Our overhead cranes draw power from insulated conductor rails that run above a tow bar on the crane.
We need a double sliding current collector: one unit, with two contacts, for one rail.

1. Volume is 10,000 a year. It is a mid-priced product: cost matters, but a stopped crane costs more.
2. Rating: 500 V AC, 50 Hz, 80 A continuous behind an 80 A fuse.
3. Rail joints must not interrupt the current.
4. The rail's slot faces down and is 10 mm wide, with the conductor 15 mm behind its lips. The conductor lies 75 to 110 mm above the bar's centre and wanders 20 mm to each side.
5. Each contact presses with 5 to 15 N throughout, new or worn, and offers at least 5 mm of wear.
6. The bar is 12 mm bright square, standing on its corner, crosswise to the rail. A unit must go on and off without clearing its neighbours from the bar. It must not turn when both contacts snag with 10 N each.
7. Limits: 520 mm along the rail, 36 mm along the bar with the unit straight, 700 g with cables.
8. Only the running contacts may be touchable. Keep 8 mm, through air and along surfaces, between live metal and the unit's other metal. Plastics enclosing live metal must meet UL 94 V-0.
9. A hand may push a contact head up or down with 100 N, or sideways with 50 N, without damage.
10. Worn contacts are changed on the crane, power off, with hand tools.
11. Supply it with cables whose free ends are at least 100 mm long. Pulling them must not disturb the contacts.
12. Use is indoors, with dust and some condensation.

The designer's answer:

### What the rail's wandering asks for

The conductor's height varies by 35 mm. A contact that wears 6 mm must also rise 6 mm further, so each head needs 41 mm of lift. It needs 20 mm to each side as well, while its contact stays level and in line with the slot. The two contacts must do this separately, so that one still carries current while the other crosses a joint.

| Question | Option | Result |
|---|---|---|
| Lift | Vertical plunger | At 75 mm, the bar's top corner (8.5) and the head (34) leave 32 mm for a guide over the bar that must extend 41. A guide beside the bar still gives no side travel. |
| | **Hinged arm** | Chosen |
| Two contacts | Both on one arm | A bump that throws the arm lifts both. |
| | **Two opposed arms** | Chosen |
| Side travel | One turntable for both arms | One head goes left as the other goes right, but a drifting rail moves both the same way. |
| | **A swivel for each arm** | Chosen |
| Clamp body | Steel | About 40 cm³ would add 205 g and take the unit to 805 g. |
| | **Aluminium** | Chosen |

### Four pivots in a row

Each arm has a vertical king bolt for swing, a horizontal lift pin, a vertical stem that turns the head back into line, and a rocking pin that levels it.

The length limit allows a reach of about 155 mm from the lift pin. I use 127 mm. The height range, wear included, then takes 10.4° up and 8.3° down, against stops at 13° and 16°. To enter the slot of the lowest rail, a new shoe must also come down to 75 − 15 = 60 mm. A stop at 11° would hold it at 69 mm; 16° lets it down to 57 mm. The king bolt stands 146 mm from the head at working height. Its 11.5° of swing gives at least 27 mm to each side. Stem and head each have 20° either way, more than they must correct.

### A spring whose lever shrinks

A tension spring runs from the swivel block's nose to the arm's heel. At working height it is stretched 14.5 mm at 3.5 N/mm, so it pulls 51 N. On a 30 mm lever against 127 mm that gives 12 N, less about 1.2 N for weight: 10.8 N.

From the highest worn position to the lowest new one, the pull grows 2.1 times while its lever falls from 32 to 28 mm. The moment therefore grows only 1.9 times. The contact force runs from about 7.1 to 13 N. With friction of 0.25, drag takes up to 10% off the lowest value, leaving 6.4 N.

### Gripping a square bar

Two snagged contacts twist the clamp with 2 × 10 N × 110 mm = 2.2 N·m. Vs on the bar's four flats stop this by shape. Once the leads are unclipped, the strap comes off downward and the body lifts off upward where the rail leaves it 25 mm, so neighbouring units stay put.

The king bolts also pull the strap up. Each has a conical shoulder that seats in the body's base and leaves its head 0.5 mm above the top lug. Tightening therefore doesn't load the lugs. With the bar gripped, 0.8 mm remains between strap and body, so the pull goes into the bar.

### Live metal in a narrow slot

The hood's blade is 9 mm wide in the 10 mm slot and holds a 5 mm shoe standing 7 mm proud. With 1 mm left, the shoe still reaches 16.2 mm above the hood's roof, enough for a conductor 15 mm behind the lips.

The shoe's tab drops into a walled chamber, where a cable lug is bolted to it. Each shoe has its own 6 mm² lead: 40 A / 6 mm² = 6.7 A/mm². With one shoe off the conductor, the other lead carries all 80 A. At 4.5 mΩ/m when hot, that makes 80² × 0.0045 = 29 W/m and warms the core by some 80 °C in free air, which its silicone insulation, good for 180 °C, withstands. Whether shoe, lug and the polycarbonate round them also bear 80 A is to be tested. Toothed jaws under the hood grip the sheath and keep pull off the crimp. The lead then hangs in a 265 mm free loop to a clip under the strap, which takes any pull on the free end.

### Pieces and processes

At 10,000 units, moulds and heading tools pay for themselves.

| Piece (count) | Material | Process and what it asks |
|---|---|---|
| Clamp body, strap (1 each) | aluminium 6061-T6 | Extruded, sawn, drilled: one constant section each |
| King bolt (2) | bolt steel 23MnB4 | Cold headed, thread rolled, hardened, zinc plated |
| Swivel block, arm (2 each) | PA6-GF30 | Injection moulded: draft, cored hollows; upright bores reamed |
| Yoke (2) | PA6-GF30 | Moulded over the stem |
| Lift pin, rocking pin, stem (2 each) | cold-heading steel C10C | Cold headed, zinc plated |
| Spring (2) | spring steel | Wound, copper plated |
| Holder, hood (2 each) | PC V0 | Injection moulded with slides |
| Shoe (2) | sintered bronze | Pressed flat: one outline, no thread |

Bought: M5 lock nuts, washers, E-clips, grooved anchor pins, split pins, steel thrust washers, M4 terminal hardware, ring lugs, cable, and P-clips with M3 screws.

### Order of assembly

1. Pin each arm to its block, then hook in the spring with its two anchor pins.
2. Slide the block between the body's lugs and drop in the king bolt.
3. Set thrust washer and yoke on the arm's boss; fit the split pin.
4. Pin the holder to the yoke.
5. On the bench, put the shoe in the hood, snap the crimped lead into the jaws and bolt its lug on.
6. Feed the lead down through the holder and snap the hood home.
7. Fit strap, washers and nuts, then clip up the leads.

### Check against the brief

| Need | Verdict |
|---|---|
| 10,000 a year, mid price | Processes suit the volume; not costed |
| 80 A at 500 V | To be tested for heating, also with 80 A through one lead. The two leads differ in length by 25 mm, and sharing depends on contact resistance. Whether the 80 A fuse protects a single lead against overload and short circuit has to be worked out. |
| No break at joints | Two independent contacts, 324 mm between head pivots; to be tested |
| Height 75 to 110 mm | Met: 57 mm with a new shoe, 115 mm with a spent one |
| Side travel 20 mm | Met: 27 mm or more at every height |
| 5 to 15 N | 6.4 to 13.3 N with friction, at nominal sizes. A spring 1 mm too long takes off 3.5 N × 32 / 120 = 0.9 N. Its free length is therefore 40 mm, so that an error of 1 mm leaves 5.5 to 14 N; 41 mm would leave only 4.6 N. To be tested; the error of its rate must still be checked. |
| 5 mm of wear | Met: 6 mm |
| Bar: fitting in place, no turning | No turning: met by shape, as 2.2 N·m over 6 mm of flat is under 400 N, against about 5,000 N from the two bolts with their nuts at 2.5 N·m. Fitting in place: missed where the conductor is below 92 mm, as the king bolts' heads meet the rail before their feet clear the bar; above that, to be tested |
| 520 × 36 mm | Met: 465 mm at its longest, 32 mm |
| 700 g | Met: 600 g estimated with leads |
| 8 mm insulation | Met: the nearest metal, shoe to rocking pin, is 12 − 2 = 10 mm in a straight line |
| Touch protection, V-0 | V-0 met by holder and hood only if the data sheet of their polycarbonate gives it at 1.3 mm, the hood's wall beside the shoe's tab; cable sheath and finger probe to be tested |
| 100 N and 50 N by hand | To be tested |
| Contact change | To be tested. On the lower stop a new shoe stands at 57 mm, and the lips are never below 75 − 15 = 60 mm, so it can enter the slot at every height. |
| Cables | Met for length: free ends 134 and 159 mm. Clip grip to be tested. |
| Dust, condensation | Roofed head with drains, plated steel; to be tested. Copper doesn't protect the spring where it is scratched, so that needs another finish. |

Weak spots, all still open:

- **Lower lift stop.** It bears at most 13 mm from the pivot, so 100 N × 127 mm becomes at least 960 N there and in the lift pin. That puts over 40 MPa on the block's thin walls round the pin. Their strength in moist polyamide has to be worked out, and the slot between them narrowed if it falls short.
- **Spring hooks.** They see an estimated 1,050 MPa under a conductor at 75 mm, so their fatigue life needs a test. On the lower stop, where only a hand brings the arm, the spring pulls 78 N and they see some 1,250 MPa. Whether they stay in shape there needs a test too. The wire's grade must be chosen for both.
- **Snags.** The contact face is 34 mm above the rocking pin. A full 10 N snag can tip the shoe on to its sloped end for a moment. That slope also wears away with the shoe: it is 3 mm deep against 6 mm of wear and must be made deeper. The test at joints must include such a snag.
- **Centring.** Only the rail centres the arms, so the fitter must guide the heads into the slot. Whether one person can do so is to be tried.
- **Service room.** The hood lifts out by 31 mm. Even with the arm pulled down, a new shoe has that room only under a conductor at 89 mm or more. Elsewhere the arm must also be swung aside first. Whether the rail and the neighbouring units leave room for that depends on their widths and spacing, which the buyer must tell us.
- **The clamp's way off.** With the strap off, the king bolts still reach 16.5 mm below the bar's centre. To clear its top corner the body must rise 16.5 + 8.5 = 25 mm, which takes the bolts' heads from 51.5 to 76.5 mm. The rail's lips leave that room only where the conductor is at 92 mm or more. That can't stay: either a way to tilt the unit off the bar or a clamp with less to lift over it has to be worked out, and tried under a rail at 75 mm.

The model that follows still has the clamp that must rise 25 mm. That holds up its release.

design.py (build123d, millimetres) builds the pieces and their assembly, and ends with product, the parts list, where each made piece names the folder of its shop programs. Its other words: bodies: what moves as one, the first standing still; joins: how the copies of a body hold; joints: a tree, each at 0 in the pose drawn; after: joints that move first; holds_by: the pair that keeps a setting, or hand, or load; flexible: thin and springy; stops: copies that meet at the end of a range; springs: their two ends; order: each copy with the way it comes from, and how far; show: about six seconds of the product at work; stands: false if it is held, hung or bolted down; mounted: what a wall, door or bench holds; comes_out: pulls right out; part_of: the larger machine; yearly: how many are made in a year; spec: the ratings, loads, sizes and flows of such a product; tools: tool points with their payload; harnesses: wires and cables with their ends, holds and runs, cut to length.

FILE: design.py
"""Double sliding current collector for one insulated conductor rail: 500 V, 2 x 40 A."""
from math import acos, cos, degrees, radians, sqrt, tan

from build123d import *


DRAFT, CORE_DRAFT = 1, 0.6
PLAY, SNUG = 0.15, 0.1  # of a pin in a moulded hole that turns on it, and in its seat or a reamed bore
SLACK, CHAMFER = 0.4, 0.4  # end play of clipped pins, and their ends
UP = (Align.CENTER, Align.CENTER, Align.MIN)
DOWN = (Align.CENTER, Align.CENTER, Align.MAX)

# Clamp, from the centre of the tow bar
BAR = 12  # bright square bar EN 10278, standing on its corner
CLAMP_W, CLAMP_D = 49, 32
SPLIT, GRIP_GAP = -1.5, 0.8  # the strap stands off the body by this gap when it grips the bar
SEAT, LEDGE_W, LEDGE_T = 12.5, 62, 4
LUG_W, LUG_UNDER, LUG_TOP = 44, 41, 47
WEB_W, GROOVE_FLOOR = 16, 4
STRAP_T, KEEL_W, KEEL_H = 5.5, 19, 14
RELIEF_R = 0.7  # frees the bar's corner at the root of each V
KING_X, KING_L, KING_AF, KING_HEAD = 16, 64, 10, 4
KING_D, KING_PLAIN, SEAT_ANGLE, HEAD_GAP = 8, 40, 118, 0.5  # its shoulder seats in the base, so its head stays off the lug
THREAD, PITCH, THREAD_L = 5, 0.8, 17
KING_HOLE, THREAD_HOLE = KING_D + SNUG, 5.5
NUT_H, NUT_WASHER_T = 5.1, 1  # lock nuts, tightened to 2.5 N m over their running torque
NUT_TURNS, NUT_OFF = 1.5, 12  # turns that let the bar in, and that take the nut off
CLIP_X, CLIP_W, CLIP_T = 3.6, 6.5, 1.2  # a clip grips each cable, under the strap's keel
CLIP_D, CLIP_REACH, CLIP_SCREW, CLIP_SCREW_L, CLIP_WASHER_T = 6, 9.5, 3, 8, 0.5
TAP_DRILL, TAP_DRILL_L, TAP_L = 2.5, 7.2, 6

# Swivel block and arm, from the lift pin: x outward, y up
LIFT = Vector(35, 32.5)
LIFT_D, LIFT_HEAD, LIFT_GROOVE, LIFT_CLIP = 5, 9.5, 4, 0.7
PIN_HEAD_H, PIN_TAIL, DOME_R, DOME_TOP = 1.2, 2.5, 4.4, 2.4
RISE, FALL, SWING = 13, 16, 11.5  # from its working height, as drawn, the shoe goes 28 up, 36 down (to enter the slot) and 29 to each side
TURN, ROCK = 20, 20  # of stem and head, which keep the shoe along the rail and level
BLOCK_W, TONGUE_W, NOSE_W, SLOT_W = 16, 12, 18, 7.8
BLOCK_H, BLOCK_BACK, RIB_Y, RIB_H, RIB_REACH = 27.8, 7.5, -1.5, 4.5, 11
RIB_W, RIB_LAND = 30, 3.5
NOTCH_X, NOTCH_W, NOTCH_TOP, FOOT_END = -12, 3.5, -14, -4
NOSE, NOSE_R, NOSE_STEP, NOSE_END = Vector(38.5, 6), 5, 30, 43
HEEL, HEEL_R = Vector(13, -37), 4.5
EYE_R, KNEE, THROAT = 9, Vector(20.5, -5), Vector(12, -23)
CROOK, ELBOW = Vector(43.5, -14.5), Vector(19, -41)
FORK_W, FORK_GAP, HEEL_W, BEAM_W = 19.5, 12.6, 16.5, 11
FORK_R, ROOT_R, CROOK_R = 5, 2.5, 10  # carry the cheeks into the beam: round the spring, on the flanks and on top
RING_D, RING_H = 13, 0.5
ARM_WALL, EDGE_R = 3, 0.8
NECK_TOP, NECK_UNDER = Vector(110.5, 6.5), Vector(111, -7)
TOP_SPUR, UNDER_SPURS = (75.5, -4), [(82.5, -17.5), (90, -14.7)]
REACH, BOSS_TOP, BOSS_H = 127, 11, 19.5
BOSS_D, FLANGE_D, FLANGE_H = 12, 16, 3.5
ANCHOR_D, ANCHOR_L = 3, NOSE_W
SPRING_D, SPRING_WIRE, SPRING_COILS, SPRING_FREE = 10.5, 1.5, 20, 40  # 11 N at the shoe; 7.6 N at 20 up, 13.3 N at 20 down
HOOK = (ANCHOR_D + SPRING_WIRE) / 2
SPRING_L = (NOSE - HEEL).length + 2 * HOOK

# Head, from the rocking pin
PIN_UP = 16  # above the boss
ROCK_D, ROCK_HEAD, ROCK_GROOVE, ROCK_CLIP = 4, 7.5, 3.2, 0.6
DIMPLE_R, DIMPLE = 1.5, 0.4
STEM_D, STEM_TOP, STEM_L, STEM_HEAD, STEM_HEAD_H = 6, -11, 28.5, 9, 2
COTTER_D, COTTER_Z = 1.6, -36.6
SHIM_ID, SHIM_OD, SHIM_T = 10, 16, 1
COLLAR_D, COLLAR_H = 15, 6.2
EAR_R, EAR_T, YOKE_W = 4.5, 3, 11
KEY_R, KEY_H, KEY_ANGLES = 4.7, 2.5, (120, 60)  # unequal, so that the head seats one way round only
WALL, POCKET_TOP, STOP_Y = 2, 5.5, -5
HOLDER_L, FLOOR, RIM, CORNER_R = 95, -1.5, 10, 1.5
SKIRT_L, SKIRT = 31, -7.5
OUTLET_X, OUTLET_L, OUTLET_END = 33, 17.5, -23
HOLDER_W, SKIRT_W, OUTLET_W = 14.6, 17, 22
HOOD_L, HOOD_TOP_L, HOOD_UNDER, HOOD_TOP, HOOD_R, HOOD_RAKE = 132, 122, 11.5, 27, 4.5, 20
RAIL_SLOT, HOOD_W = 10, 9  # the hood follows the shoe into the slot of the rail's cover
ROOF_T, HOOD_PLAY, PEG_XS, PEG_T, PEG_L = 1.8, 0.15, (-34, 20), 1.6, 9
CATCH_Y, CATCH, LATCH_T, LATCH_W, LATCH_PLAY = 1.2, 0.8, 1.3, 6, 0.2
JAW_GAP, JAW_LEAD, JAW_T, TOOTH_YS = 3, 4, 2, (-16, -19)  # the cable snaps in sideways between the jaws' teeth
JAW_BORE = 5.8  # their round seat presses 0.35 into its sheath
SHOE_L, SHOE_TOP = 76, 34
SHOE_T, SHOE_SEAT, SHOE_PLAY, TAB_W = 5, 12, 0.7, 10  # the play is at the mouth of its drafted trough
TERMINAL_Y, TERMINAL_D, TERMINAL_L, TERMINAL_HOLE, TERMINAL_NUT_H = 0, 4, 12, 4.3, 3.2  # tightened to 1.2 N m
TERMINAL_WASHER_D, TERMINAL_WASHER_T, TAB_WASHER_T = 9, 1, 0.8
PALM_T, BARREL_D, BARREL_END, CABLE_HOLE, MOUTH_R = 1, 5.6, 14, 8.5, 1.5  # the lug passes through the hole

# Leads, from the centre of the tow bar: x toward their own head, y up
CABLE_D, CABLE_MM2, SHOE_AMPS = 6.5, 6, 40  # one extra-fine core, insulated and sheathed; it hangs in free air
LOOP_L, LOOP = 265, [(199, 8), (196, -18), (176, -42), (134, -53), (93, -45), (40, -26)]  # length and way, from jaws to clip
TAILS = {"right": (134, [(-14, -28), (-29, -50), (-35, -85), (-31, -133)]),  # and from the clip to the cut end
         "left": (159, [(-18, -28), (-37, -52), (-48, -98), (-52, -153)])}

AXIS_X, BLOCK_UNDER = KING_X - LIFT.X, SEAT - LIFT.Y
KING_TOP, POINT = LUG_TOP + HEAD_GAP, 0.5 / tan(radians(SEAT_ANGLE / 2))  # a drill point's height for each mm across
KING_BORE, KEEL = KING_PLAIN - SNUG * POINT, SPLIT - KEEL_H
CABLE_Z = KEEL - CLIP_T - CLIP_D / 2
BAR_Z = CLIP_D + 2 * CLIP_T - KEEL  # the collector is mounted overhead: its clips are at z = 0, and the leads hang below them
LATCH_X = HOLDER_L / 2 - WALL - HOOD_PLAY
SLEEVE_END = TERMINAL_Y + TERMINAL_WASHER_D / 2 + 0.3  # the terminal's washers lie under it and keep the shoe in the hood
LIFT_GRIP, ROCK_GRIP = FORK_W + 2 * RING_H + SLACK, SKIRT_W + SLACK
BARREL_UP = BARREL_D / 2 - 0.1  # the barrel's axis above the palm's face
CABLE_BACK = SHOE_T / 2 + PALM_T - BARREL_UP
CRIMP_Y, GRIP_Y = TERMINAL_Y - BARREL_END, min(TOOTH_YS) - 0.5  # where the cable leaves its lug, and the last tooth
THREAD_BLANK = THREAD - 0.65 * PITCH
COLLAR_UNDER = SHIM_T - PIN_UP
STOP_X = (EAR_R + 0.1) / cos(radians(ROCK)) - STOP_Y * tan(radians(ROCK))


def tangent(point, radius, side, centre=Vector()):
    """Where a line from the point touches the circle."""
    way = Vector(point) - centre
    return centre + way.normalized().rotate(Axis.Z, side * degrees(acos(radius / way.length))) * radius


def outline(*points, mode=Mode.ADD):
    """A sketch polygon through points given anticlockwise."""
    return Polygon(*[tuple(p)[:2] for p in points], align=None, mode=mode)


def span(x0, x1, y0, y1, mode=Mode.ADD):
    return outline((x0, y0), (x1, y0), (x1, y1), (x0, y1), mode=mode)


def level(y, x=0):
    """A level sketch plane in a piece that is drawn from the side; its normal points up."""
    return Plane((x, y, 0), x_dir=(1, 0, 0), z_dir=(0, 1, 0))


def on_cable(y):
    """A level plane on the cable's axis in the head."""
    return level(y).shift_origin((OUTLET_X, y, -CABLE_BACK))


def sectors(radius, wider=0):
    """The two keys' opposed sectors along x, joined by a hub inside the stem."""
    for angle, way in zip(KEY_ANGLES, (2 * radius, -2 * radius)):
        outline((0, 0), *[Vector(way, 0).rotate(Axis.Z, side * (angle + wider) / 2) for side in (-1, 0, 1)])
    Circle(STEM_D / 3)
    Circle(radius, mode=Mode.INTERSECT)


def drilled(d, depth):
    """A blind hole down from the origin, with the drill's point."""
    with BuildPart() as hole:
        with BuildSketch(Plane.XZ):
            outline((0, 0), (0, -depth - d * POINT), (d / 2, -depth), (d / 2, 0))
        revolve(axis=Axis.Z)
    return hole.part


def bar_seat(centre, side):
    """Cuts a V for the bar, pointing up (1) or down (-1): its flanks run on to the split, and its root is relieved."""
    root = centre + side * BAR / sqrt(2)
    outline((0, root), (-side * BAR, root - side * BAR), (side * BAR, root - side * BAR), mode=Mode.SUBTRACT)
    with Locations((0, root - side * RELIEF_R / 2)):
        Circle(RELIEF_R, mode=Mode.SUBTRACT)


def make_clamp_body():
    groove, seat = LIFT.Y + RIB_Y, drilled(KING_HOLE, KING_BORE)
    with BuildPart() as body:
        with BuildSketch() as section:
            span(0, CLAMP_W / 2, SPLIT, SEAT)
            span(0, LEDGE_W / 2, SEAT - LEDGE_T, SEAT)
            span(0, WEB_W / 2, SEAT, LUG_UNDER)
            span(0, LUG_W / 2, LUG_UNDER, LUG_TOP)
            span(GROOVE_FLOOR, WEB_W, groove - RIB_H / 2 - 0.5, groove + RIB_H / 2 + 0.5, Mode.SUBTRACT)
            mirror(about=Plane.YZ)
            bar_seat(0, 1)
            fillet(section.vertices(), 0.5)
        extrude(amount=CLAMP_D / 2, both=True)
        with Locations(level(KING_TOP, KING_X), level(KING_TOP, -KING_X)):
            add(seat, mode=Mode.SUBTRACT)
            Hole(THREAD_HOLE / 2)
    return body.part


def make_clamp_strap():
    core = drilled(TAP_DRILL, TAP_DRILL_L)
    with BuildPart() as strap:
        with BuildSketch() as section:
            span(-CLAMP_W / 2, CLAMP_W / 2, SPLIT - STRAP_T, SPLIT)
            span(-KEEL_W / 2, KEEL_W / 2, KEEL, SPLIT)
            bar_seat(GRIP_GAP, -1)
            fillet(section.vertices(), 0.5)
        extrude(amount=CLAMP_D / 2, both=True)
        with Locations(level(SPLIT, KING_X), level(SPLIT, -KING_X)):
            Hole(THREAD_HOLE / 2)
        with Locations(-level(KEEL, CLIP_X), -level(KEEL, -CLIP_X)):  # tapped for the cable clips
            add(core, mode=Mode.SUBTRACT)
            Hole(CLIP_SCREW / 2, TAP_L)
    return strap.part


def king_shank():
    """(r, z) from the thread's blank over the conical shoulder up to the head"""
    return [(THREAD_BLANK / 2, -KING_PLAIN - (KING_D - THREAD_BLANK) * POINT), (KING_D / 2, -KING_PLAIN), (KING_D / 2, 0)]


def make_king_bolt():
    """A shoulder bolt: swivel pin and clamp bolt in one."""
    crest, run_out = THREAD / 2, THREAD_L - KING_L
    with BuildPart() as bolt:
        with BuildSketch(Plane.XZ):
            outline((0, -KING_L), (crest - 0.5, -KING_L), (crest, 0.5 - KING_L), (crest, run_out), (THREAD_BLANK / 2, run_out),
                    *king_shank(), (KING_AF, 0), (KING_AF, KING_HEAD - 2.5), (KING_AF / 2, KING_HEAD), (0, KING_HEAD))
        revolve(axis=Axis.Z)
        with BuildSketch():
            RegularPolygon(KING_AF / 2, 6, major_radius=False)
        extrude(amount=KING_L, both=True, mode=Mode.INTERSECT)
    return bolt.part


def block_hollow():
    """The room for the spring in the nose, the slot that cores the block from below, and the bore's core"""
    with BuildPart() as hollow:
        with BuildSketch(level(BLOCK_UNDER - 1)):
            span(KNEE.X, 50, -SPRING_D / 2 - 0.7, SPRING_D / 2 + 0.7)
        extrude(amount=35, taper=CORE_DRAFT)
        with BuildSketch():
            outline((26.5, -25), (55, -25), (55, 16), (36.5, 16), (26.5, -2))
        extrude(amount=BLOCK_W, both=True, mode=Mode.INTERSECT)
        with BuildSketch(level(BLOCK_UNDER - 1)):
            span(AXIS_X + KING_D / 2 + 2.5, NOSE.X, -SLOT_W / 2, SLOT_W / 2)
        slot = extrude(amount=BLOCK_H - 1.5, taper=CORE_DRAFT, mode=Mode.PRIVATE).solid()
        add(slot.fillet(EDGE_R, slot.edges().filter_by_position(Axis.Y, BLOCK_UNDER, EYE_R)))
        with Locations(level(BLOCK_UNDER - 1, AXIS_X)):
            Cone(KING_D / 2 - 0.1, KING_D / 2 - 0.4, BLOCK_H + 2, align=UP)
    return hollow.part


def moulded_block():
    back, top, foot = AXIS_X - BLOCK_BACK, BLOCK_UNDER + BLOCK_H, BLOCK_UNDER + 1
    jaw = KNEE + (0, 1)
    chin = tangent(jaw, NOSE_R, 1, NOSE)
    lands = [(AXIS_X - (KING_X - GROOVE_FLOOR) / cos(radians(SWING)) + z * tan(radians(SWING)), z) for z in (RIB_W / 2, RIB_W / 2 - RIB_LAND)]
    with BuildPart() as rib:  # its wings land flat on the floor of the body's groove and end the swing
        with BuildSketch():
            span(AXIS_X - RIB_REACH - 1, AXIS_X + 1, RIB_Y - RIB_H / 2, RIB_Y + RIB_H / 2)
        extrude(amount=RIB_W, taper=DRAFT)
        with BuildSketch(Plane.XZ):
            outline((AXIS_X - RIB_REACH, 0), (AXIS_X, 0), (AXIS_X, BLOCK_W / 2 - 1), (AXIS_X - RIB_H, RIB_W / 2), *lands,
                    (AXIS_X - RIB_REACH, 1.5))
        extrude(amount=BLOCK_H, both=True, mode=Mode.INTERSECT)
    with BuildPart() as block:
        with BuildSketch():
            outline((back, BLOCK_UNDER), (NOTCH_X, BLOCK_UNDER), (NOTCH_X, foot), (FOOT_END, foot), (FOOT_END + 5.5, NOTCH_TOP),
                    jaw, chin, (NOSE.X, EYE_R), (-EYE_R, EYE_R), (-EYE_R, top), (back, top))
            span(NOTCH_X, NOTCH_X + NOTCH_W, BLOCK_UNDER, NOTCH_TOP, Mode.SUBTRACT)
        extrude(amount=BLOCK_W / 2, taper=DRAFT)
        fillet(block.edges().group_by(Axis.Z)[-1].sort_by(Axis.X)[0], 7)
        add(rib.part)
        with BuildSketch():  # the nose widens round the spring's hook
            outline(jaw, chin, (NOSE.X, EYE_R), (jaw.X, EYE_R))
            with Locations(NOSE):
                Circle(NOSE_R)
            span(NOSE_STEP, NOSE_END, -20, 20, Mode.INTERSECT)
        extrude(amount=NOSE_W / 2, taper=DRAFT)
        with BuildSketch(Plane.XY.offset(TONGUE_W / 2)):  # recess for the arm's cheek: its edges stop rise and fall
            Circle(EYE_R + 0.5)
            outline(*[p.rotate(Axis.Z, -FALL) for p in (tangent(THROAT, EYE_R, -1), THROAT)],
                    *[p.rotate(Axis.Z, RISE) for p in (CROOK, KNEE, tangent(KNEE, EYE_R, 1))])
        extrude(amount=NOSE_W, mode=Mode.SUBTRACT)
        mirror(about=Plane.XY)
        add(block_hollow(), mode=Mode.SUBTRACT)
        Hole((LIFT_D + PLAY) / 2)
        with Locations(NOSE):
            Hole(ANCHOR_D / 2)
    return block.part


def make_swivel_block():
    with BuildPart() as block:
        add(moulded_block())
        with Locations(level(0, AXIS_X)):  # reamed parallel, so that the arm doesn't droop
            Hole(KING_HOLE / 2)
    return block.part


def fork_hollow():
    """The room between the arm's cheeks, for the block's tongue and the spring"""
    way, back = CROOK - ELBOW, Vector(-1.5, 0)
    with BuildPart() as hollow:
        with BuildSketch(Plane.YZ.offset(-2 * EYE_R)):
            Rectangle(100, FORK_GAP + 4 * EYE_R * tan(radians(CORE_DRAFT)))
        extrude(amount=80, taper=CORE_DRAFT)
        low, high = ELBOW + back - way * 0.1, CROOK + back + way * 0.1
        with BuildSketch():
            outline((-20, low.Y - 1), low, high, (high.X, 12), (-20, 13))
        extrude(amount=FORK_W, both=True, mode=Mode.INTERSECT)
        floor = hollow.faces().sort_by_distance((low + high) / 2)[0]
        fillet(floor.edges().sort_by(SortBy.LENGTH)[-2:], FORK_R)
        for x, y0, y1, half in ((ELBOW.X, -37.8, -26, 2.8), (ELBOW.X + 12.5, -33.2, -26.3, 2.6)):  # cores the elbow
            with BuildSketch(Plane.YZ.offset(x)):
                span(y0, y1, -half, half)
        loft()
    return hollow.part


def boss_hollow():
    """The core of the stem's bore, and the recesses in which the yoke's keys turn"""
    with BuildPart() as hollow:
        with BuildSketch(level(BOSS_TOP, REACH)):
            sectors(KEY_R + 0.4, 2 * TURN)
        extrude(amount=-KEY_H - 0.3)
        with Locations(level(BOSS_TOP, REACH)):
            Cone(STEM_D / 2 - 0.3, STEM_D / 2 - 0.1, BOSS_H, align=DOWN)
    return hollow.part


def moulded_arm():
    under = BOSS_TOP - BOSS_H
    crease, flange = (CROOK + ELBOW) / 2, Vector(0, ARM_WALL + 0.2)
    with BuildPart() as arm:
        with BuildSketch() as beam:
            outline(ELBOW - (2, 0), ELBOW, NECK_UNDER, (REACH - 7, under + 0.2), (REACH - 2, under + 0.2),
                    (REACH - 2, BOSS_TOP - 0.3), (REACH - 7, BOSS_TOP - 0.3), NECK_TOP, CROOK, CROOK + (KNEE - CROOK) / 5)
            fillet(beam.vertices().sort_by_distance(CROOK)[0], CROOK_R)
        extrude(amount=BEAM_W / 2 + ROOT_R, taper=DRAFT)
        with BuildSketch(Plane(ELBOW, x_dir=(0, 0, 1), z_dir=CROOK - ELBOW)) as flank:  # leaves a fillet against the cheek
            span(BEAM_W / 2, FORK_W, -0.2, REACH)
            fillet(flank.vertices(), ROOT_R)
        extrude(amount=REACH, both=True, mode=Mode.SUBTRACT)
        with BuildSketch(Plane.XY.offset(BEAM_W / 2)) as pocket:  # leaves an I-section
            outline(ELBOW + (9.5, 6.7), NECK_UNDER + flange, (REACH - 6.5, under + ARM_WALL), (REACH - 6.5, BOSS_TOP - FLANGE_H - 0.2),
                    NECK_TOP - flange, CROOK + (1, 0.3) - flange)
            fillet(pocket.vertices().sort_by(Axis.X)[0], 2)
        extrude(amount=(ARM_WALL - BEAM_W) / 2, taper=3, mode=Mode.SUBTRACT)
        fillet(arm.edges().filter_by_position(Axis.Z, ARM_WALL / 2 - 0.1, ARM_WALL / 2 + 0.1), EDGE_R)
        with BuildSketch():  # cheek
            Circle(EYE_R)
            outline(tangent(THROAT, EYE_R, -1), THROAT, (16, -26), crease, CROOK, KNEE, tangent(KNEE, EYE_R, 1))
        extrude(amount=FORK_W / 2, taper=DRAFT)
        fillet(arm.edges().group_by(Axis.Z)[-1], EDGE_R)
        with BuildSketch():  # heel for the spring's lower pin
            with Locations(HEEL):
                Circle(HEEL_R)
            outline(THROAT, tangent(THROAT, HEEL_R, 1, HEEL), HEEL - (0, HEEL_R), ELBOW, crease)
        extrude(amount=ANCHOR_L / 2, taper=DRAFT)
        with BuildSketch(Plane.XY.offset(HEEL_W / 2)):  # leaves a ridge along the spring and round its pin
            outline(HEEL + (HEEL_R, -HEEL_R), (crease.X + 1, ELBOW.Y), crease + (1, 0), (21, crease.Y), HEEL + (HEEL_R, 3))
        extrude(amount=ARM_WALL, mode=Mode.SUBTRACT)
        with BuildSketch():
            Circle(RING_D / 2)
        extrude(amount=FORK_W / 2 + RING_H, taper=DRAFT)
        with BuildSketch():  # guide spurs, for a cable that is tied along the arm
            with Locations(TOP_SPUR):
                Trapezoid(1.6, 6, 86)
            with Locations(*UNDER_SPURS):
                Trapezoid(3.5, 4, 75, rotation=200)
        extrude(amount=ARM_WALL, taper=DRAFT)
        mirror(about=Plane.XY)
        with Locations(level(under, REACH)):
            Cylinder(BOSS_D / 2, BOSS_H, align=UP)
        with Locations(level(under, REACH), level(BOSS_TOP - FLANGE_H, REACH)):
            Cylinder(FLANGE_D / 2, FLANGE_H, align=UP)
        add([fork_hollow(), boss_hollow()], mode=Mode.SUBTRACT)
        Hole((LIFT_D + SNUG) / 2)
        with Locations(HEEL):
            Hole(ANCHOR_D / 2)
    return arm.part


def make_arm():
    with BuildPart() as arm:
        add(moulded_arm())
        with Locations(level(BOSS_TOP, REACH)):  # reamed parallel, so that the head stands upright
            Hole((STEM_D + SNUG) / 2)
    return arm.part


def clipped_pin(d, head, grip, groove, clip):
    with BuildPart() as pin:
        Cylinder(d / 2, grip + PIN_TAIL, align=DOWN)
        chamfer(pin.edges().sort_by(Axis.Z)[0], CHAMFER)
        Cylinder(head / 2, PIN_HEAD_H, align=UP)
        fillet(pin.edges().sort_by(Axis.Z)[-1], CHAMFER)
        with BuildSketch(Plane.XZ):  # groove for a DIN 6799 clip
            span(groove / 2, d, -grip - clip - 0.05, -grip)
        revolve(axis=Axis.Z, mode=Mode.SUBTRACT)
    return pin.part


def make_lift_pin():
    with BuildPart() as pin:
        add(clipped_pin(LIFT_D, LIFT_HEAD, LIFT_GRIP, LIFT_GROOVE, LIFT_CLIP))
        with BuildSketch(Plane.XZ):  # domed centre
            with Locations((0, DOME_TOP - DOME_R)):
                Circle(DOME_R)
            span(0, DOME_R, PIN_HEAD_H, DOME_R, Mode.INTERSECT)
        revolve(axis=Axis.Z)
    return pin.part


def make_rocking_pin():
    with BuildPart() as pin:
        add(clipped_pin(ROCK_D, ROCK_HEAD, ROCK_GRIP, ROCK_GROOVE, ROCK_CLIP))
        with Locations((0, 0, PIN_HEAD_H)):
            Cone(DIMPLE_R - DIMPLE, DIMPLE_R, DIMPLE, align=DOWN, mode=Mode.SUBTRACT)
    return pin.part


def make_spring():
    with BuildPart() as spring:
        Cylinder(SPRING_D / 2, SPRING_L, align=UP)
        Hole(SPRING_D / 2 - SPRING_WIRE)
        with Locations(*[Plane.XZ.shift_origin((0, 0, z)) for z in (HOOK, SPRING_L - HOOK)]):  # the hooks' eyes
            Hole(ANCHOR_D / 2)
    return spring.part


def make_stem():
    with BuildPart() as stem:
        with Locations((0, 0, STEM_TOP)):
            Cylinder(STEM_HEAD / 2, STEM_HEAD_H, align=DOWN)  # keys it in the yoke
            fillet(stem.edges().filter_by(GeomType.CIRCLE), CHAMFER)
            Cylinder(STEM_D / 2, STEM_L, align=DOWN)
        chamfer(stem.edges().sort_by(Axis.Z)[0], CHAMFER)
        with Locations(Plane.XZ.shift_origin((0, 0, COTTER_Z))):
            Hole(COTTER_D / 2)
    return stem.part


def make_yoke():
    with BuildPart() as yoke:
        with BuildSketch(Plane.XY.offset(COLLAR_UNDER)):  # two ears
            with GridLocations(0, YOKE_W - EAR_T, 1, 2):
                Rectangle(2 * EAR_R + 0.3, EAR_T + 0.3)
        extrude(amount=EAR_R - COLLAR_UNDER, taper=CORE_DRAFT)
        fillet(yoke.edges().group_by(Axis.Z)[-1].filter_by(Axis.Y), EAR_R - 0.5)
        with BuildSketch(Plane.XZ) as collar:
            outline((0, COLLAR_UNDER), (COLLAR_D / 2, COLLAR_UNDER), (COLLAR_D / 2 - 0.2, COLLAR_UNDER + COLLAR_H),
                    (0, COLLAR_UNDER + COLLAR_H))
            fillet(collar.vertices().group_by(Axis.Y)[-1].sort_by(Axis.X)[-1], 3)
            span(0, SHIM_ID / 2 - 0.1, 0.2 - PIN_UP, COLLAR_UNDER)  # centres the thrust washer
        revolve(axis=Axis.Z)
        with BuildSketch(Plane.XY.offset(COLLAR_UNDER)):  # two keys that end the stem's turn
            sectors(KEY_R)
        extrude(amount=-SHIM_T - KEY_H)
        with Locations(Plane.XZ):
            Hole((ROCK_D + PLAY) / 2)
        add(make_stem(), mode=Mode.SUBTRACT)
    return yoke.part


def holder_wells():
    """The wells under the hood, and the terminal's chamber, which is walled all round"""
    end, half, side = HOLDER_L / 2 - WALL, HOLDER_W / 2 - WALL, STOP_X + WALL
    near, far = OUTLET_X - OUTLET_L / 2, OUTLET_X + OUTLET_L / 2
    with BuildPart() as wells:
        for x0, x1, width, floor in [(-end, -side, half, FLOOR), (-STOP_X, STOP_X, half, POCKET_TOP), (side, near, half, FLOOR),
                                     (near + WALL, far - WALL, OUTLET_W / 2 - WALL, OUTLET_END), (far, end, half, FLOOR)]:
            with BuildSketch(level(RIM + 0.5)) as well:
                span(x0, x1, -width, width)
                fillet(well.vertices(), EDGE_R)
            extrude(amount=floor + WALL - RIM - 0.5, taper=CORE_DRAFT)
    return wells.part


def latch_notches():
    """Under each end wall: the hood's barb catches here, a screwdriver frees it, and the well drains"""
    with BuildPart() as notches:
        with BuildSketch(level(FLOOR - 1)):
            span(LATCH_X - 2.5, HOLDER_L / 2 + 1, -LATCH_W / 2 - 0.4, LATCH_W / 2 + 0.4)
        extrude(amount=CATCH_Y - FLOOR + 1, taper=DRAFT)
        mirror(about=Plane.YZ)
    return notches.part


def holder_pocket():
    """The pocket for the yoke, whose ears meet its end walls, and the hollow of the skirt"""
    end, half = SKIRT_L / 2 - 3, YOKE_W / 2 + 0.4
    with BuildPart() as pocket:
        with BuildSketch(level(SKIRT)):
            span(-end, end, -half, half)
        extrude(amount=POCKET_TOP - SKIRT, taper=CORE_DRAFT)
        with BuildSketch():
            outline((STOP_X, STOP_Y), (STOP_X + WALL - 0.1, STOP_Y), (STOP_X + WALL, FLOOR), (end, FLOOR), (end, POCKET_TOP),
                    (STOP_X - 0.2, POCKET_TOP))
            mirror(about=Plane.YZ)
        extrude(amount=YOKE_W, both=True, mode=Mode.SUBTRACT)
    return pocket.part


def cable_way():
    """The outlet's hole, in line with the lug; its mouth is rounded, so that a cable pulled aside meets no edge"""
    with BuildPart() as way:
        Cone(CABLE_HOLE / 2 + 0.1, CABLE_HOLE / 2, WALL + 0.1, align=UP)
        Cylinder(CABLE_HOLE / 2 + WALL, WALL, align=DOWN)
        fillet(way.edges().filter_by(GeomType.CIRCLE).sort_by(SortBy.RADIUS)[1], MOUTH_R)
    return on_cable(OUTLET_END - 0.1) * way.part


def above_seam(top=HOOD_TOP):
    """The room over the holder's rim; the seam is a shallow V, which gives the hood's underside its draft"""
    with BuildPart() as room:
        with BuildSketch():
            span(-HOOD_L, HOOD_L, RIM, top)
        extrude(amount=OUTLET_W, taper=CORE_DRAFT, both=True)
    return room.part


def make_holder():
    end = HOLDER_L / 2
    with BuildPart() as holder:
        with BuildSketch():
            span(OUTLET_X - OUTLET_L / 2, OUTLET_X + OUTLET_L / 2, OUTLET_END, HOOD_UNDER)
        extrude(amount=OUTLET_W / 2, taper=DRAFT)
        fillet(holder.edges().group_by(Axis.Z)[-1].sort_by(Axis.Y)[:3], CORNER_R)
        with BuildSketch():
            span(-end, end, FLOOR, HOOD_UNDER)
        extrude(amount=HOLDER_W / 2, taper=DRAFT)
        fillet([e for e in holder.edges().filter_by(Axis.Y) if abs(e.center().X) > end - 1 and e.center().Z > 1], CORNER_R)
        with BuildSketch() as skirt:
            outline((1 - SKIRT_L / 2, SKIRT), (SKIRT_L / 2 - 1, SKIRT), (SKIRT_L / 2, 0), (5, 9), (-5, 9), (-SKIRT_L / 2, 0))
            fillet(skirt.vertices(), CORNER_R)
        extrude(amount=SKIRT_W / 2, taper=DRAFT)
        mirror(about=Plane.XY)
        add([above_seam(), holder_wells(), holder_pocket(), latch_notches(), cable_way()], mode=Mode.SUBTRACT)
        Hole((ROCK_D + SNUG) / 2)
    return holder.part


def hood_blade(under, wall=0):
    """The narrow, round-nosed part of the hood that runs in the rail's slot; with a wall, the room inside it."""
    height, width = HOOD_TOP - under, HOOD_W - 2 * wall
    length = HOOD_TOP_L + 2 * (height * tan(radians(HOOD_RAKE)) - wall)
    with BuildPart() as blade:
        with BuildSketch(Plane.ZY) as section:
            Trapezoid(width, height - wall, 90 - CORE_DRAFT if wall else 90, align=(Align.CENTER, Align.MIN))
        extrude(amount=HOOD_L, both=True)
        with BuildSketch() as side:
            Trapezoid(length, height - wall, 90 - HOOD_RAKE, align=(Align.CENTER, Align.MIN))
        extrude(amount=HOOD_W, both=True, mode=Mode.INTERSECT)
        fillet(blade.edges().group_by(Axis.Y)[1], width / 2 - 1)
        for view, radius in ((section.sketch, EDGE_R), (side.sketch, HOOD_R - wall)):
            rounded = view.face().fillet_2d(radius, view.vertices().group_by(Axis.Y)[-1])
            extrude(rounded, HOOD_L / 2, both=True, mode=Mode.INTERSECT)
    return Pos(0, under) * blade.part


def hood_trough():
    """The shoe's seat, closed below but for its tab"""
    end, tab = (SHOE_L + SHOE_PLAY) / 2, OUTLET_X - TAB_W / 2 - HOOD_PLAY
    with BuildPart() as trough:
        with BuildSketch(level(HOOD_TOP)):
            Rectangle(2 * end, SHOE_T + SHOE_PLAY)
        extrude(amount=SLEEVE_END - HOOD_TOP, taper=CORE_DRAFT)
        with BuildSketch() as floor:
            outline((-SHOE_L, 0), (tab, 0), (tab - 0.15, SHOE_SEAT), (-SHOE_L, SHOE_SEAT))
            fillet(floor.vertices(), EDGE_R)
        extrude(amount=HOOD_W, both=True, mode=Mode.SUBTRACT)
    return trough.part


def hood_pockets():
    """They core the blade's ends from below, walled off from the shoe"""
    with BuildPart() as pockets:
        add(hood_blade(RIM, WALL))
        with BuildSketch(level(RIM)):
            span(SHOE_L / 2 + WALL, LATCH_X - LATCH_T - 0.4, -HOOD_W, HOOD_W)
            span(LATCH_X + CATCH + 0.3, HOOD_L, -HOOD_W, HOOD_W)
            mirror(about=Plane.YZ)
        extrude(amount=HOOD_TOP - RIM, taper=CORE_DRAFT, mode=Mode.INTERSECT)
    return pockets.part


def jaw_seat():
    """The round seat in the jaws' teeth, which keeps pull and bending off the crimp"""
    with BuildPart() as seat:
        with Locations(on_cable(OUTLET_END)):
            Cylinder(JAW_BORE / 2, CRIMP_Y - OUTLET_END, align=UP)
    return seat.part


def make_hood():
    back, tip, barb = OUTLET_L / 2 - WALL - HOOD_PLAY, OUTLET_END + WALL + 0.5, CATCH_Y - LATCH_PLAY
    heel = back - (RIM - tip) * tan(radians(CORE_DRAFT)) + 0.1
    with BuildPart() as roof:  # over the holder
        with BuildSketch(level(RIM)) as plan:
            Rectangle(HOLDER_L, HOLDER_W)
            span(OUTLET_X - OUTLET_L / 2, OUTLET_X + OUTLET_L / 2, -OUTLET_W / 2, OUTLET_W / 2)
            fillet(plan.vertices(), CORNER_R)
        extrude(amount=ROOF_T)
        fillet(roof.edges().group_by(Axis.Y)[-1], EDGE_R)
        add(above_seam(RIM + ROOF_T), mode=Mode.INTERSECT)
    with BuildPart() as hood:
        with BuildSketch():  # latches inside the holder's end walls, whose roots locate the hood lengthwise
            outline((LATCH_X, RIM + 1), (LATCH_X - LATCH_T, RIM + 1), (LATCH_X - 1, FLOOR + 0.2), (LATCH_X - 0.1, FLOOR + 0.2),
                    (LATCH_X + CATCH, barb - 0.5), (LATCH_X + CATCH, barb), (LATCH_X, barb))
        mirror(extrude(amount=LATCH_W / 2, taper=CORE_DRAFT), about=Plane.YZ)
        with BuildSketch(Pos(OUTLET_X, 0)):  # the tab's sleeve, and two jaws that the chamber's walls close on the cable
            outline((0, RIM + 1), (0, SLEEVE_END), (TAB_W / 2 + 0.25, SLEEVE_END), (TAB_W / 2 + 0.25, TERMINAL_Y),
                    (heel - JAW_T, TERMINAL_Y - TAB_W), (heel - JAW_T, tip), (heel - 0.8, tip), (heel, tip + 1.5), (back, RIM + 1))
            with Locations(*[(JAW_GAP / 2, y) for y in TOOTH_YS]):
                Trapezoid(2, 3, 80, rotation=90, align=(Align.CENTER, Align.MAX))
            mirror(about=Plane.YZ)
        extrude(amount=HOOD_W / 2, taper=CORE_DRAFT)
        mirror(about=Plane.XY)
        with BuildSketch(on_cable(CRIMP_Y)):  # Vs that lead the cable in between the teeth
            with GridLocations(0, JAW_GAP + 2 * JAW_LEAD, 1, 2):
                RegularPolygon(JAW_LEAD, 4)
        extrude(amount=tip - CRIMP_Y, mode=Mode.SUBTRACT)
        with BuildSketch(level(RIM + 1)):  # pegs between the holder's side walls
            with Locations(*[(x, 0) for x in PEG_XS]):
                Rectangle(PEG_T, HOLDER_W - 2 * (WALL + HOOD_PLAY))
        extrude(amount=-PEG_L, taper=CORE_DRAFT)
        add([roof.part, hood_blade(HOOD_UNDER)])
        add([hood_trough(), hood_pockets(), jaw_seat()], mode=Mode.SUBTRACT)
    return hood.part


def make_shoe():
    """It is spent when 1 mm stands above the hood."""
    end = SHOE_L / 2
    with BuildPart() as shoe:
        with BuildSketch() as side:
            outline((0, SHOE_SEAT), (end, SHOE_SEAT), (end, SHOE_TOP - 3), (end - 9, SHOE_TOP), (0, SHOE_TOP))
            fillet(side.vertices().group_by(Axis.Y)[-2], 3)
            fillet(side.vertices().group_by(Axis.Y)[-1].sort_by(Axis.X)[-1], 15)
            mirror(about=Plane.YZ)
            with Locations((OUTLET_X, (SHOE_SEAT + TERMINAL_Y) / 2)):  # the tab keeps the terminal well below the hood's seam
                SlotCenterToCenter(SHOE_SEAT - TERMINAL_Y, TAB_W, rotation=90)
            fillet(side.vertices().filter_by_position(Axis.Y, SHOE_SEAT - 0.1, SHOE_SEAT + 0.1).sort_by(Axis.X)[:2], EDGE_R)
        extrude(amount=SHOE_T / 2, both=True)
        with Locations((OUTLET_X, TERMINAL_Y)):
            Hole(TERMINAL_HOLE / 2)
    return shoe.part


# Bought parts
def make_nut(d, flats, height):
    with BuildPart() as nut:
        Cylinder(0.59 * flats, height, align=UP)
        chamfer(nut.edges().filter_by(GeomType.CIRCLE), 0.075 * flats)
        with BuildSketch():
            RegularPolygon(flats / 2, 6, major_radius=False)
        extrude(amount=height, mode=Mode.INTERSECT)
        Hole(d / 2)
    return nut.part


def make_washer(bore, outside, thick, slit=0):
    with BuildPart() as washer:
        with BuildSketch():
            Circle(outside / 2)
            Circle(bore / 2, mode=Mode.SUBTRACT)
            if slit:
                span(0, outside, -slit / 2, slit / 2, Mode.SUBTRACT)
        extrude(amount=thick)
    return washer.part


def make_anchor_pin():
    with BuildPart() as pin:
        Cylinder(ANCHOR_D / 2, ANCHOR_L)
        chamfer(pin.edges().filter_by(GeomType.CIRCLE), 0.3)
    return pin.part


def make_split_pin():
    """ISO 1234, with its legs bent round the stem; eye and legs are half-round wire"""
    with BuildPart() as pin:
        with BuildSketch(Plane.XZ):
            Circle(STEM_D / 2 + 0.8)
            Circle(STEM_D / 2 + 0.1, mode=Mode.SUBTRACT)
            span(-STEM_D, STEM_D, -2, STEM_D, Mode.SUBTRACT)
            with Locations((0, STEM_D / 2 + 1.5)):
                Circle(1.35)
                Circle(0.7, mode=Mode.SUBTRACT)
        extrude(amount=0.55, both=True)
        Cylinder(0.7, STEM_D + 1)
    return pin.part


def make_button_screw(d, length):
    """ISO 7380."""
    high = 0.55 * d
    with BuildPart() as screw:
        Cylinder(0.95 * d, high, align=UP)
        fillet(screw.edges().sort_by(Axis.Z)[-1], high - 0.3)
        Cylinder(d / 2, length, align=DOWN)
        with BuildSketch(Plane.XY.offset(high)):
            RegularPolygon((d + 1) / 4, 6, major_radius=False)
        extrude(amount=-d / 3, mode=Mode.SUBTRACT)
    return screw.part


def make_cable_lug():
    """DIN 46234 4-6: for an M4 screw and 6 mm2."""
    with BuildPart() as lug:
        with BuildSketch():
            Circle(4)
            span(-1.8, 1.8, 5 - BARREL_END, 0)
            Circle(2.15, mode=Mode.SUBTRACT)
        extrude(amount=PALM_T)
        with BuildSketch(Plane.XZ.offset(BARREL_END)):
            with Locations((0, BARREL_UP)):
                Circle(BARREL_D / 2)
                Circle(BARREL_D / 2 - PALM_T, mode=Mode.SUBTRACT)
        extrude(amount=-6)
    return lug.part


def make_cable_clip():
    """A P-clip, screwed shut: its back on z = 0, its screw on the z axis, the cable along x; its two legs are one"""
    with BuildPart() as clip:
        with BuildSketch(Plane.YZ):
            span(-CLIP_REACH, 3.5, 0, 2 * CLIP_T)
            with Locations((-CLIP_REACH, CLIP_T + CLIP_D / 2)):
                Circle(CLIP_D / 2 + CLIP_T)
                Circle(CLIP_D / 2, mode=Mode.SUBTRACT)
        extrude(amount=CLIP_W / 2, both=True)
        Hole(CLIP_SCREW / 2 + 0.1)
    return clip.part

if __name__ == "__main__":
    body, strap, bolt, nut = make_clamp_body(), make_clamp_strap(), make_king_bolt(), make_nut(THREAD, 8, NUT_H)
    block, arm, lift_pin, spring, anchor = make_swivel_block(), make_arm(), make_lift_pin(), make_spring(), make_anchor_pin()
    stem, yoke, split_pin, rocking_pin = make_stem(), make_yoke(), make_split_pin(), make_rocking_pin()
    holder, hood, shoe, lug, cable_clip = make_holder(), make_hood(), make_shoe(), make_cable_lug(), make_cable_clip()
    screw, terminal_nut = make_button_screw(TERMINAL_D, TERMINAL_L), make_nut(TERMINAL_D, 7, TERMINAL_NUT_H)
    tab_washer, screw_washer = [make_washer(TERMINAL_HOLE, TERMINAL_WASHER_D, thick) for thick in (TAB_WASHER_T, TERMINAL_WASHER_T)]
    clip_screw, clip_washer = make_button_screw(CLIP_SCREW, CLIP_SCREW_L), make_washer(3.2, 7, CLIP_WASHER_T)
    lift_clip, rock_clip = make_washer(LIFT_GROOVE, 9, LIFT_CLIP, 3.3), make_washer(ROCK_GROOVE, 7, ROCK_CLIP, 2.7)
    nut_washer, shim = make_washer(5.3, 10, NUT_WASHER_T), make_washer(SHIM_ID, SHIM_OD, SHIM_T)

    upright, over = Rot(90, 0, 0), Rot(180, 0, 0)
    bar = Pos(0, 0, BAR_Z)
    sides = [bar, bar * Rot(0, 0, 180)]  # right, left
    lifts = [side * Pos(LIFT.X, 0, LIFT.Y) * upright for side in sides]
    heads = [side * Pos(LIFT.X + REACH, 0, LIFT.Y + BOSS_TOP + PIN_UP) for side in sides]
    seats = [side * Pos(KING_X, 0, SPLIT - STRAP_T) * over for side in sides]
    palms = [head * upright * Pos(OUTLET_X, TERMINAL_Y, -SHOE_T / 2 - PALM_T) for head in heads]
    tabs = [head * upright * Pos(OUTLET_X, TERMINAL_Y, SHOE_T / 2) for head in heads]
    keels = [side * Pos(CLIP_X, 0, KEEL) * over for side in sides]
    eyes = [Pos(lift.position) * upright * Pos(0, 0, FORK_W / 2 + RING_H) for lift in lifts]
    skirts = [Pos(head.position) * upright * Pos(0, 0, SKIRT_W / 2) for head in heads]
    along_spring = Plane(HEEL, x_dir=(0, 0, 1), z_dir=NOSE - HEEL).location * Pos(0, 0, -HOOK) * Rot(0, 0, 90)

    assembly = Compound(children=[
        bar * upright * body,  # Clamp body-1
        bar * upright * strap,  # Clamp strap-1
        *[side * Pos(KING_X, 0, KING_TOP) * bolt for side in sides],  # King bolt
        *[seat * nut_washer for seat in seats],  # Nut washer
        *[seat * Pos(0, 0, NUT_WASHER_T) * nut for seat in seats],  # Nut
        *[lift * block for lift in lifts],  # Swivel block
        *[lift * arm for lift in lifts],  # Arm
        *[eye * lift_pin for eye in eyes],  # Lift pin
        *[eye * Pos(0, 0, -LIFT_GRIP - LIFT_CLIP) * lift_clip for eye in eyes],  # Lift clip
        *[lift * Pos(end) * anchor for end in (NOSE, HEEL) for lift in lifts],  # Anchor pin
        *[lift * along_spring * spring for lift in lifts],  # Spring
        *[head * Pos(0, 0, -PIN_UP) * shim for head in heads],  # Thrust washer
        *[head * stem for head in heads],  # Stem
        *[head * yoke for head in heads],  # Yoke
        *[Pos(head.position) * Pos(0, 0, COTTER_Z) * upright * split_pin for head in heads],  # Split pin
        *[skirt * rocking_pin for skirt in skirts],  # Rocking pin
        *[skirt * Pos(0, 0, -ROCK_GRIP - ROCK_CLIP) * rock_clip for skirt in skirts],  # Rocking clip
        *[head * upright * holder for head in heads],  # Holder
        *[head * upright * hood for head in heads],  # Hood
        *[head * upright * shoe for head in heads],  # Shoe
        *[palm * lug for palm in palms],  # Cable lug
        *[palm * over * terminal_nut for palm in palms],  # Terminal nut
        *[tab * tab_washer for tab in tabs],  # Tab washer
        *[tab * Pos(0, 0, TAB_WASHER_T) * screw_washer for tab in tabs],  # Terminal washer
        *[tab * Pos(0, 0, TAB_WASHER_T + TERMINAL_WASHER_T) * screw for tab in tabs],  # Terminal screw
        *[keel * cable_clip for keel in keels],  # Cable clip
        *[keel * Pos(0, 0, 2 * CLIP_T) * clip_washer for keel in keels],  # Clip washer
        *[keel * Pos(0, 0, 2 * CLIP_T + CLIP_WASHER_T) * clip_screw for keel in keels],  # Clip screw
    ])

BLACK = "#1c2426 plastic"
HEAD = LIFT + (REACH, BOSS_TOP + PIN_UP)
SIDES = [("right", 1, 1), ("left", 2, -1)]  # name, number of its copies, sign of x
TERMINAL = {"Cable lug": 1, "Tab washer": -1, "Terminal washer": -1, "Terminal screw": -1, "Terminal nut": 1}  # and the side of the tab
CLIP = ("Cable clip", "Clip washer", "Clip screw")


def at(sign, point, y=0):
    """A point of the side view, from the bar's centre, on the right or left half."""
    point = Vector(point)
    return [sign * point.X, sign * y, BAR_Z + point.Y]


def copies(number, *pieces):
    return [f"{piece}-{number}" for piece in pieces]


def put(copy, way=None, travel=30):
    return {"put": [copy], "from": way, "travel": travel} if way else {"put": [copy]}


def lead(side, n, s):
    """One shoe's cable: lug, jaws, one free loop over all four pivots, clip, and a cut end for the machine's terminal box."""
    crimp, jaws = [at(s, HEAD + (OUTLET_X, y), CABLE_BACK) for y in (CRIMP_Y, GRIP_Y)]
    loop = [at(s, (x, y), CLIP_REACH + (CABLE_BACK - CLIP_REACH) * x / (HEAD.X + OUTLET_X)) for x, y in LOOP]
    tail_l, way = TAILS[side]
    *tail, end = [at(s, point, CLIP_REACH) for point in way]
    return {
        "name": f"{side.title()} lead", "after": f"Cable lug-{n}",  # it comes with its lug crimped on
        "ends": {"shoe": {"on": f"Shoe-{n}", "drawn": f"Cable lug-{n}", "by": f"ring M{TERMINAL_D}", "at": crimp, "out": [0, 0, -1],
                          "row": [0, s, 0], "after": f"Terminal nut-{n}"},
                 "load": {"by": "open", "body": "strap", "at": end, "out": list(Vector(tail[-1]) - Vector(end))}},
        "holds": {"jaws": {"by": f"Hood-{n}", "at": jaws, "along": [0, 0, -1], "after": f"@{side} contact"},
                  "clip": {"by": f"Cable clip-{n}", "at": at(s, (CLIP_X, CABLE_Z), CLIP_REACH), "along": [-s, 0, 0],
                           "after": f"Clip screw-{n}"}},
        "runs": [["shoe", CRIMP_Y - GRIP_Y, "jaws", LOOP_L, *loop, "clip", tail_l, *tail, "load"]],
        "cables": [{"kind": f"1x{CABLE_MM2} silicone flex cable 1000 V", "d": CABLE_D, "from": "shoe", "to": "load",
                    "cores": [["L", "1", "1", "black", SHOE_AMPS]]}]}  # both shoes are on one pole; the return has its own collector


product = {
    "name": "Double current collector",
    "yearly": 10000,
    "pieces": {
        "Clamp body": {"folder": "clamp_body", "material": "aluminium 6061-T6", "finish": "aluminium"},
        "Clamp strap": {"folder": "clamp_strap", "material": "aluminium 6061-T6", "finish": "aluminium"},
        "King bolt": {"folder": "king_bolt", "material": "bolt steel 23MnB4", "finish": "zinc steel",
                      "threads": [{"male": True, "d": THREAD, "pitch": PITCH, "from": [0, 0, -KING_L], "to": [0, 0, THREAD_L - KING_L]}]},
        "Swivel block": {"folder": "swivel_block", "material": "PA6-GF30", "finish": BLACK},
        "Arm": {"folder": "arm", "material": "PA6-GF30", "finish": BLACK},
        "Lift pin": {"folder": "lift_pin", "material": "cold-heading steel C10C", "finish": "zinc steel"},
        "Spring": {"folder": "spring", "material": "spring steel", "finish": "copper"},
        "Stem": {"folder": "stem", "material": "cold-heading steel C10C", "finish": "blackened steel"},  # black-passivated zinc
        "Yoke": {"folder": "yoke", "material": "PA6-GF30", "finish": BLACK},
        "Rocking pin": {"folder": "rocking_pin", "material": "cold-heading steel C10C", "finish": "zinc steel"},
        "Holder": {"folder": "holder", "material": "PC V0", "finish": BLACK},
        "Hood": {"folder": "hood", "material": "PC V0", "finish": BLACK},
        "Shoe": {"folder": "shoe", "material": "sintered bronze", "finish": "copper"},
        "Nut": {"bought": "all-metal lock nut M5, DIN 980 V", "material": "zinc steel", "finish": "zinc steel", "grams": 1.4,
                "threads": [{"male": False, "d": THREAD, "pitch": PITCH, "from": [0, 0, 0], "to": [0, 0, NUT_H]}]},
        "Nut washer": {"bought": "ISO7089 M5"},
        "Lift clip": {"bought": "DIN6799 4"},
        "Rocking clip": {"bought": "DIN6799 3.2"},
        "Anchor pin": {"bought": f"grooved pin ISO 8740 {ANCHOR_D} x {ANCHOR_L}", "material": "zinc steel", "finish": "zinc steel", "grams": 1},
        "Thrust washer": {"bought": "shim ring 10 x 16 x 1, steel, DIN 988", "material": "steel strip, cold rolled",
                          "finish": "brass", "grams": 0.96},  # yellow-passivated zinc
        "Split pin": {"bought": "cotter ISO 1234 1.6 x 10, legs bent round the stem", "material": "zinc steel", "finish": "zinc steel", "grams": 0.15,
                      "flexible": True},  # it goes in straight, then its legs are bent for good
        "Cable lug": {"bought": "bare ring terminal 6 mm2, M4, DIN 46234", "material": "copper, tinned", "finish": "tin", "grams": 1.4},
        "Terminal washer": {"bought": "conical spring washer M4, DIN 6796, 4.3 x 9 x 1", "material": "spring steel", "finish": "zinc steel", "grams": 0.4},
        "Tab washer": {"bought": "ISO7089 M4"},
        "Terminal screw": {"bought": "ISO7380 M4x12", "finish": "zinc steel"},
        "Terminal nut": {"bought": "ISO4032 M4"},
        "Cable clip": {"bought": "nylon P-clip 6 mm, 6.5 wide, M3, grey", "material": "pa6", "finish": "#a9b9bd plastic", "grams": 0.4, "flexible": True},
        "Clip washer": {"bought": "ISO7089 M3"},
        "Clip screw": {"bought": "ISO7380 M3x8", "finish": "zinc steel"},
    },
    "bodies": {
        "frame": ["Clamp body-1", "King bolt-1", "King bolt-2"],
        "strap": ["Clamp strap-1", "Nut washer-1", "Nut washer-2", *copies(1, *CLIP), *copies(2, *CLIP)],
        **{f"{side} {name}": members for side, n, s in SIDES for name, members in (
            ("nut", copies(n, "Nut")),
            ("block", copies(n, "Swivel block", "Anchor pin", "Spring")),  # the spring also swings and stretches with the arm
            ("arm", copies(n, "Arm", "Lift pin", "Lift clip") + copies(n + 2, "Anchor pin")),
            ("yoke", copies(n, "Yoke", "Stem", "Thrust washer", "Split pin")),
            ("head", copies(n, "Holder", "Hood", "Shoe", "Rocking pin", "Rocking clip", *TERMINAL)))}},
    "joins": [join for side, n, s in SIDES for join in (
        [f"Anchor pin-{n}", f"Swivel block-{n}", "press"],
        [f"Anchor pin-{n + 2}", f"Arm-{n}", "press"],
        [f"Yoke-{n}", f"Stem-{n}", "overmould"],
        [f"Hood-{n}", f"Holder-{n}", "snap"])],
    "joints": [{"name": "strap", "type": "slide", "on": "frame", "moves": "strap", "at": at(1, (0, SPLIT)), "axis": [0, 0, -1],
                "range": [0, NUT_TURNS * PITCH], "after": {"right nut": NUT_TURNS * 360, "left nut": NUT_TURNS * 360},
                "holds_by": ["Nut-1", "Nut washer-1"]}]  # both nuts hold it, and it drops further and comes off with them
    + [joint for side, n, s in SIDES for joint in (
        {"name": f"{side} nut", "type": "screw", "on": "frame", "moves": f"{side} nut", "at": at(s, (KING_X, SPLIT - STRAP_T)),
         "axis": [0, 0, -1], "pitch": PITCH, "range": [0, NUT_OFF * 360], "comes_out": True},
        {"name": f"{side} swing", "type": "hinge", "on": "frame", "moves": f"{side} block", "at": at(s, (KING_X, LIFT.Y)),
         "axis": [0, 0, s], "range": [-SWING, SWING]},
        {"name": f"{side} lift", "type": "hinge", "on": f"{side} block", "moves": f"{side} arm", "at": at(s, LIFT),
         "axis": [0, -s, 0], "range": [-FALL, RISE], "holds_by": "load"},  # the rail holds it as drawn; off the rail it rises to its stop
        {"name": f"{side} turn", "type": "hinge", "on": f"{side} arm", "moves": f"{side} yoke", "at": at(s, LIFT + (REACH, 0)),
         "axis": [0, 0, s], "range": [-TURN, TURN]},
        {"name": f"{side} rock", "type": "hinge", "on": f"{side} yoke", "moves": f"{side} head", "at": at(s, HEAD),
         "axis": [0, -s, 0], "range": [-ROCK, ROCK], "holds_by": "load"})],  # the rail levels it; off the rail it leans on a stop
    "stops": [{"joint": "strap", "at": 0, "between": ["Clamp strap-1", "Clamp body-1"]}]
    + [{"joint": f"{side} {joint}", "at": end, "between": pair} for side, n, s in SIDES for joint, ends, pair in (
        ("swing", (-SWING, SWING), [f"Swivel block-{n}", "Clamp body-1"]),
        ("lift", (-FALL, RISE), [f"Arm-{n}", f"Swivel block-{n}"]),
        ("turn", (-TURN, TURN), [f"Yoke-{n}", f"Arm-{n}"]),
        ("rock", (-ROCK, ROCK), [f"Holder-{n}", f"Yoke-{n}"])) for end in ends],
    "springs": [{"copy": f"Spring-{n}", "from": [f"{side} arm", at(s, LIFT + HEEL)], "to": [f"{side} block", at(s, LIFT + NOSE)]}
                for side, n, s in SIDES],
    "harnesses": [lead(*side) for side in SIDES],
    "order": [
        put("Clamp body-1"),
        *[step for side, n, s in SIDES for step in (
            {"group": f"{side} lever", "steps": [
                put(f"Swivel block-{n}"), put(f"Arm-{n}", [s, 0, -1], 50),
                put(f"Lift pin-{n}", [0, -1, 0]), put(f"Lift clip-{n}", [-1, 0, 0], 10),
                put(f"Spring-{n}", [s * (HEEL - NOSE).X, 0, (HEEL - NOSE).Y], 60),
                put(f"Anchor pin-{n}", [0, -1, 0]), put(f"Anchor pin-{n + 2}", [0, -1, 0])]},
            put(f"@{side} lever", [s, 0, 0]), put(f"King bolt-{n}", [0, 0, 1], 70),
            # The yoke comes from its mould with the stem in it
            {"group": f"{side} pivot", "steps": [put(f"Stem-{n}"), put(f"Yoke-{n}", [0, 0, 1]), put(f"Thrust washer-{n}", [0, 0, -1])]},
            put(f"@{side} pivot", [0, 0, 1]), put(f"Split pin-{n}", [0, -1, 0]),
            put(f"Holder-{n}", [0, 0, 1]), put(f"Rocking pin-{n}", [0, -1, 0]), put(f"Rocking clip-{n}", [-1, 0, 0], 10),
            {"group": f"{side} contact", "steps": [
                put(f"Hood-{n}"), put(f"Shoe-{n}", [0, 0, 1], 40),
                *[put(f"{piece}-{n}", [0, s * way, 0]) for piece, way in TERMINAL.items()]]},
            put(f"@{side} contact", [0, 0, 1], 40))],  # the lead's cut end goes ahead through the outlet
        put("Clamp strap-1", [0, 0, -1]),
        *[put(f"{piece}-{n}", [0, 0, -1]) for piece in ("Nut washer", "Nut") for n in (1, 2)],
        *[put(copy, [0, 0, -1]) for n in (1, 2) for copy in copies(n, *CLIP)]],
    "show": [{"move": {f"{side} {joint}": angle for side, n, s in SIDES for joint, angle in
                       (("lift", rise), ("rock", -rise), ("swing", drift), ("turn", -drift))}, "seconds": 1.2}
             for rise, drift in ((RISE - 1, 0), (1 - FALL, 0), (0, 8), (0, -8), (0, 0))],
    "stands": False,
    "mounted": ["Clamp body-1"],
    "part_of": "overhead crane",
    "spec": {"volts": 500, "amps": 2 * SHOE_AMPS, "hz": 50, "ka": 1, "watts_lost": 12, "cooling": "AN",
             "size": [2 * HEAD.X + HOOD_L, CLAMP_D, None], "grams": 600,  # with its leads
             "mates": [["Clamp body-1", "square tow bar 12"],
                       *[[copy, f"conductor rail slot {RAIL_SLOT}"] for n in (1, 2) for copy in copies(n, "Shoe", "Hood")]],
             "swap": {"pull": [0, 0, 1], "grip": "Hood-1", "release": "latch", "live": False, "tools": True},
             "loads": [{"on": f"Shoe-{n}", "newtons": 10, "way": [1, 0, 0], "at": at(s, HEAD + (0, SHOE_TOP))} for side, n, s in SIDES]
             + [{"joint": "right lift", "newtons": 100}, {"joint": "right swing", "newtons": 50}]},  # drag; a hand against the stops
}
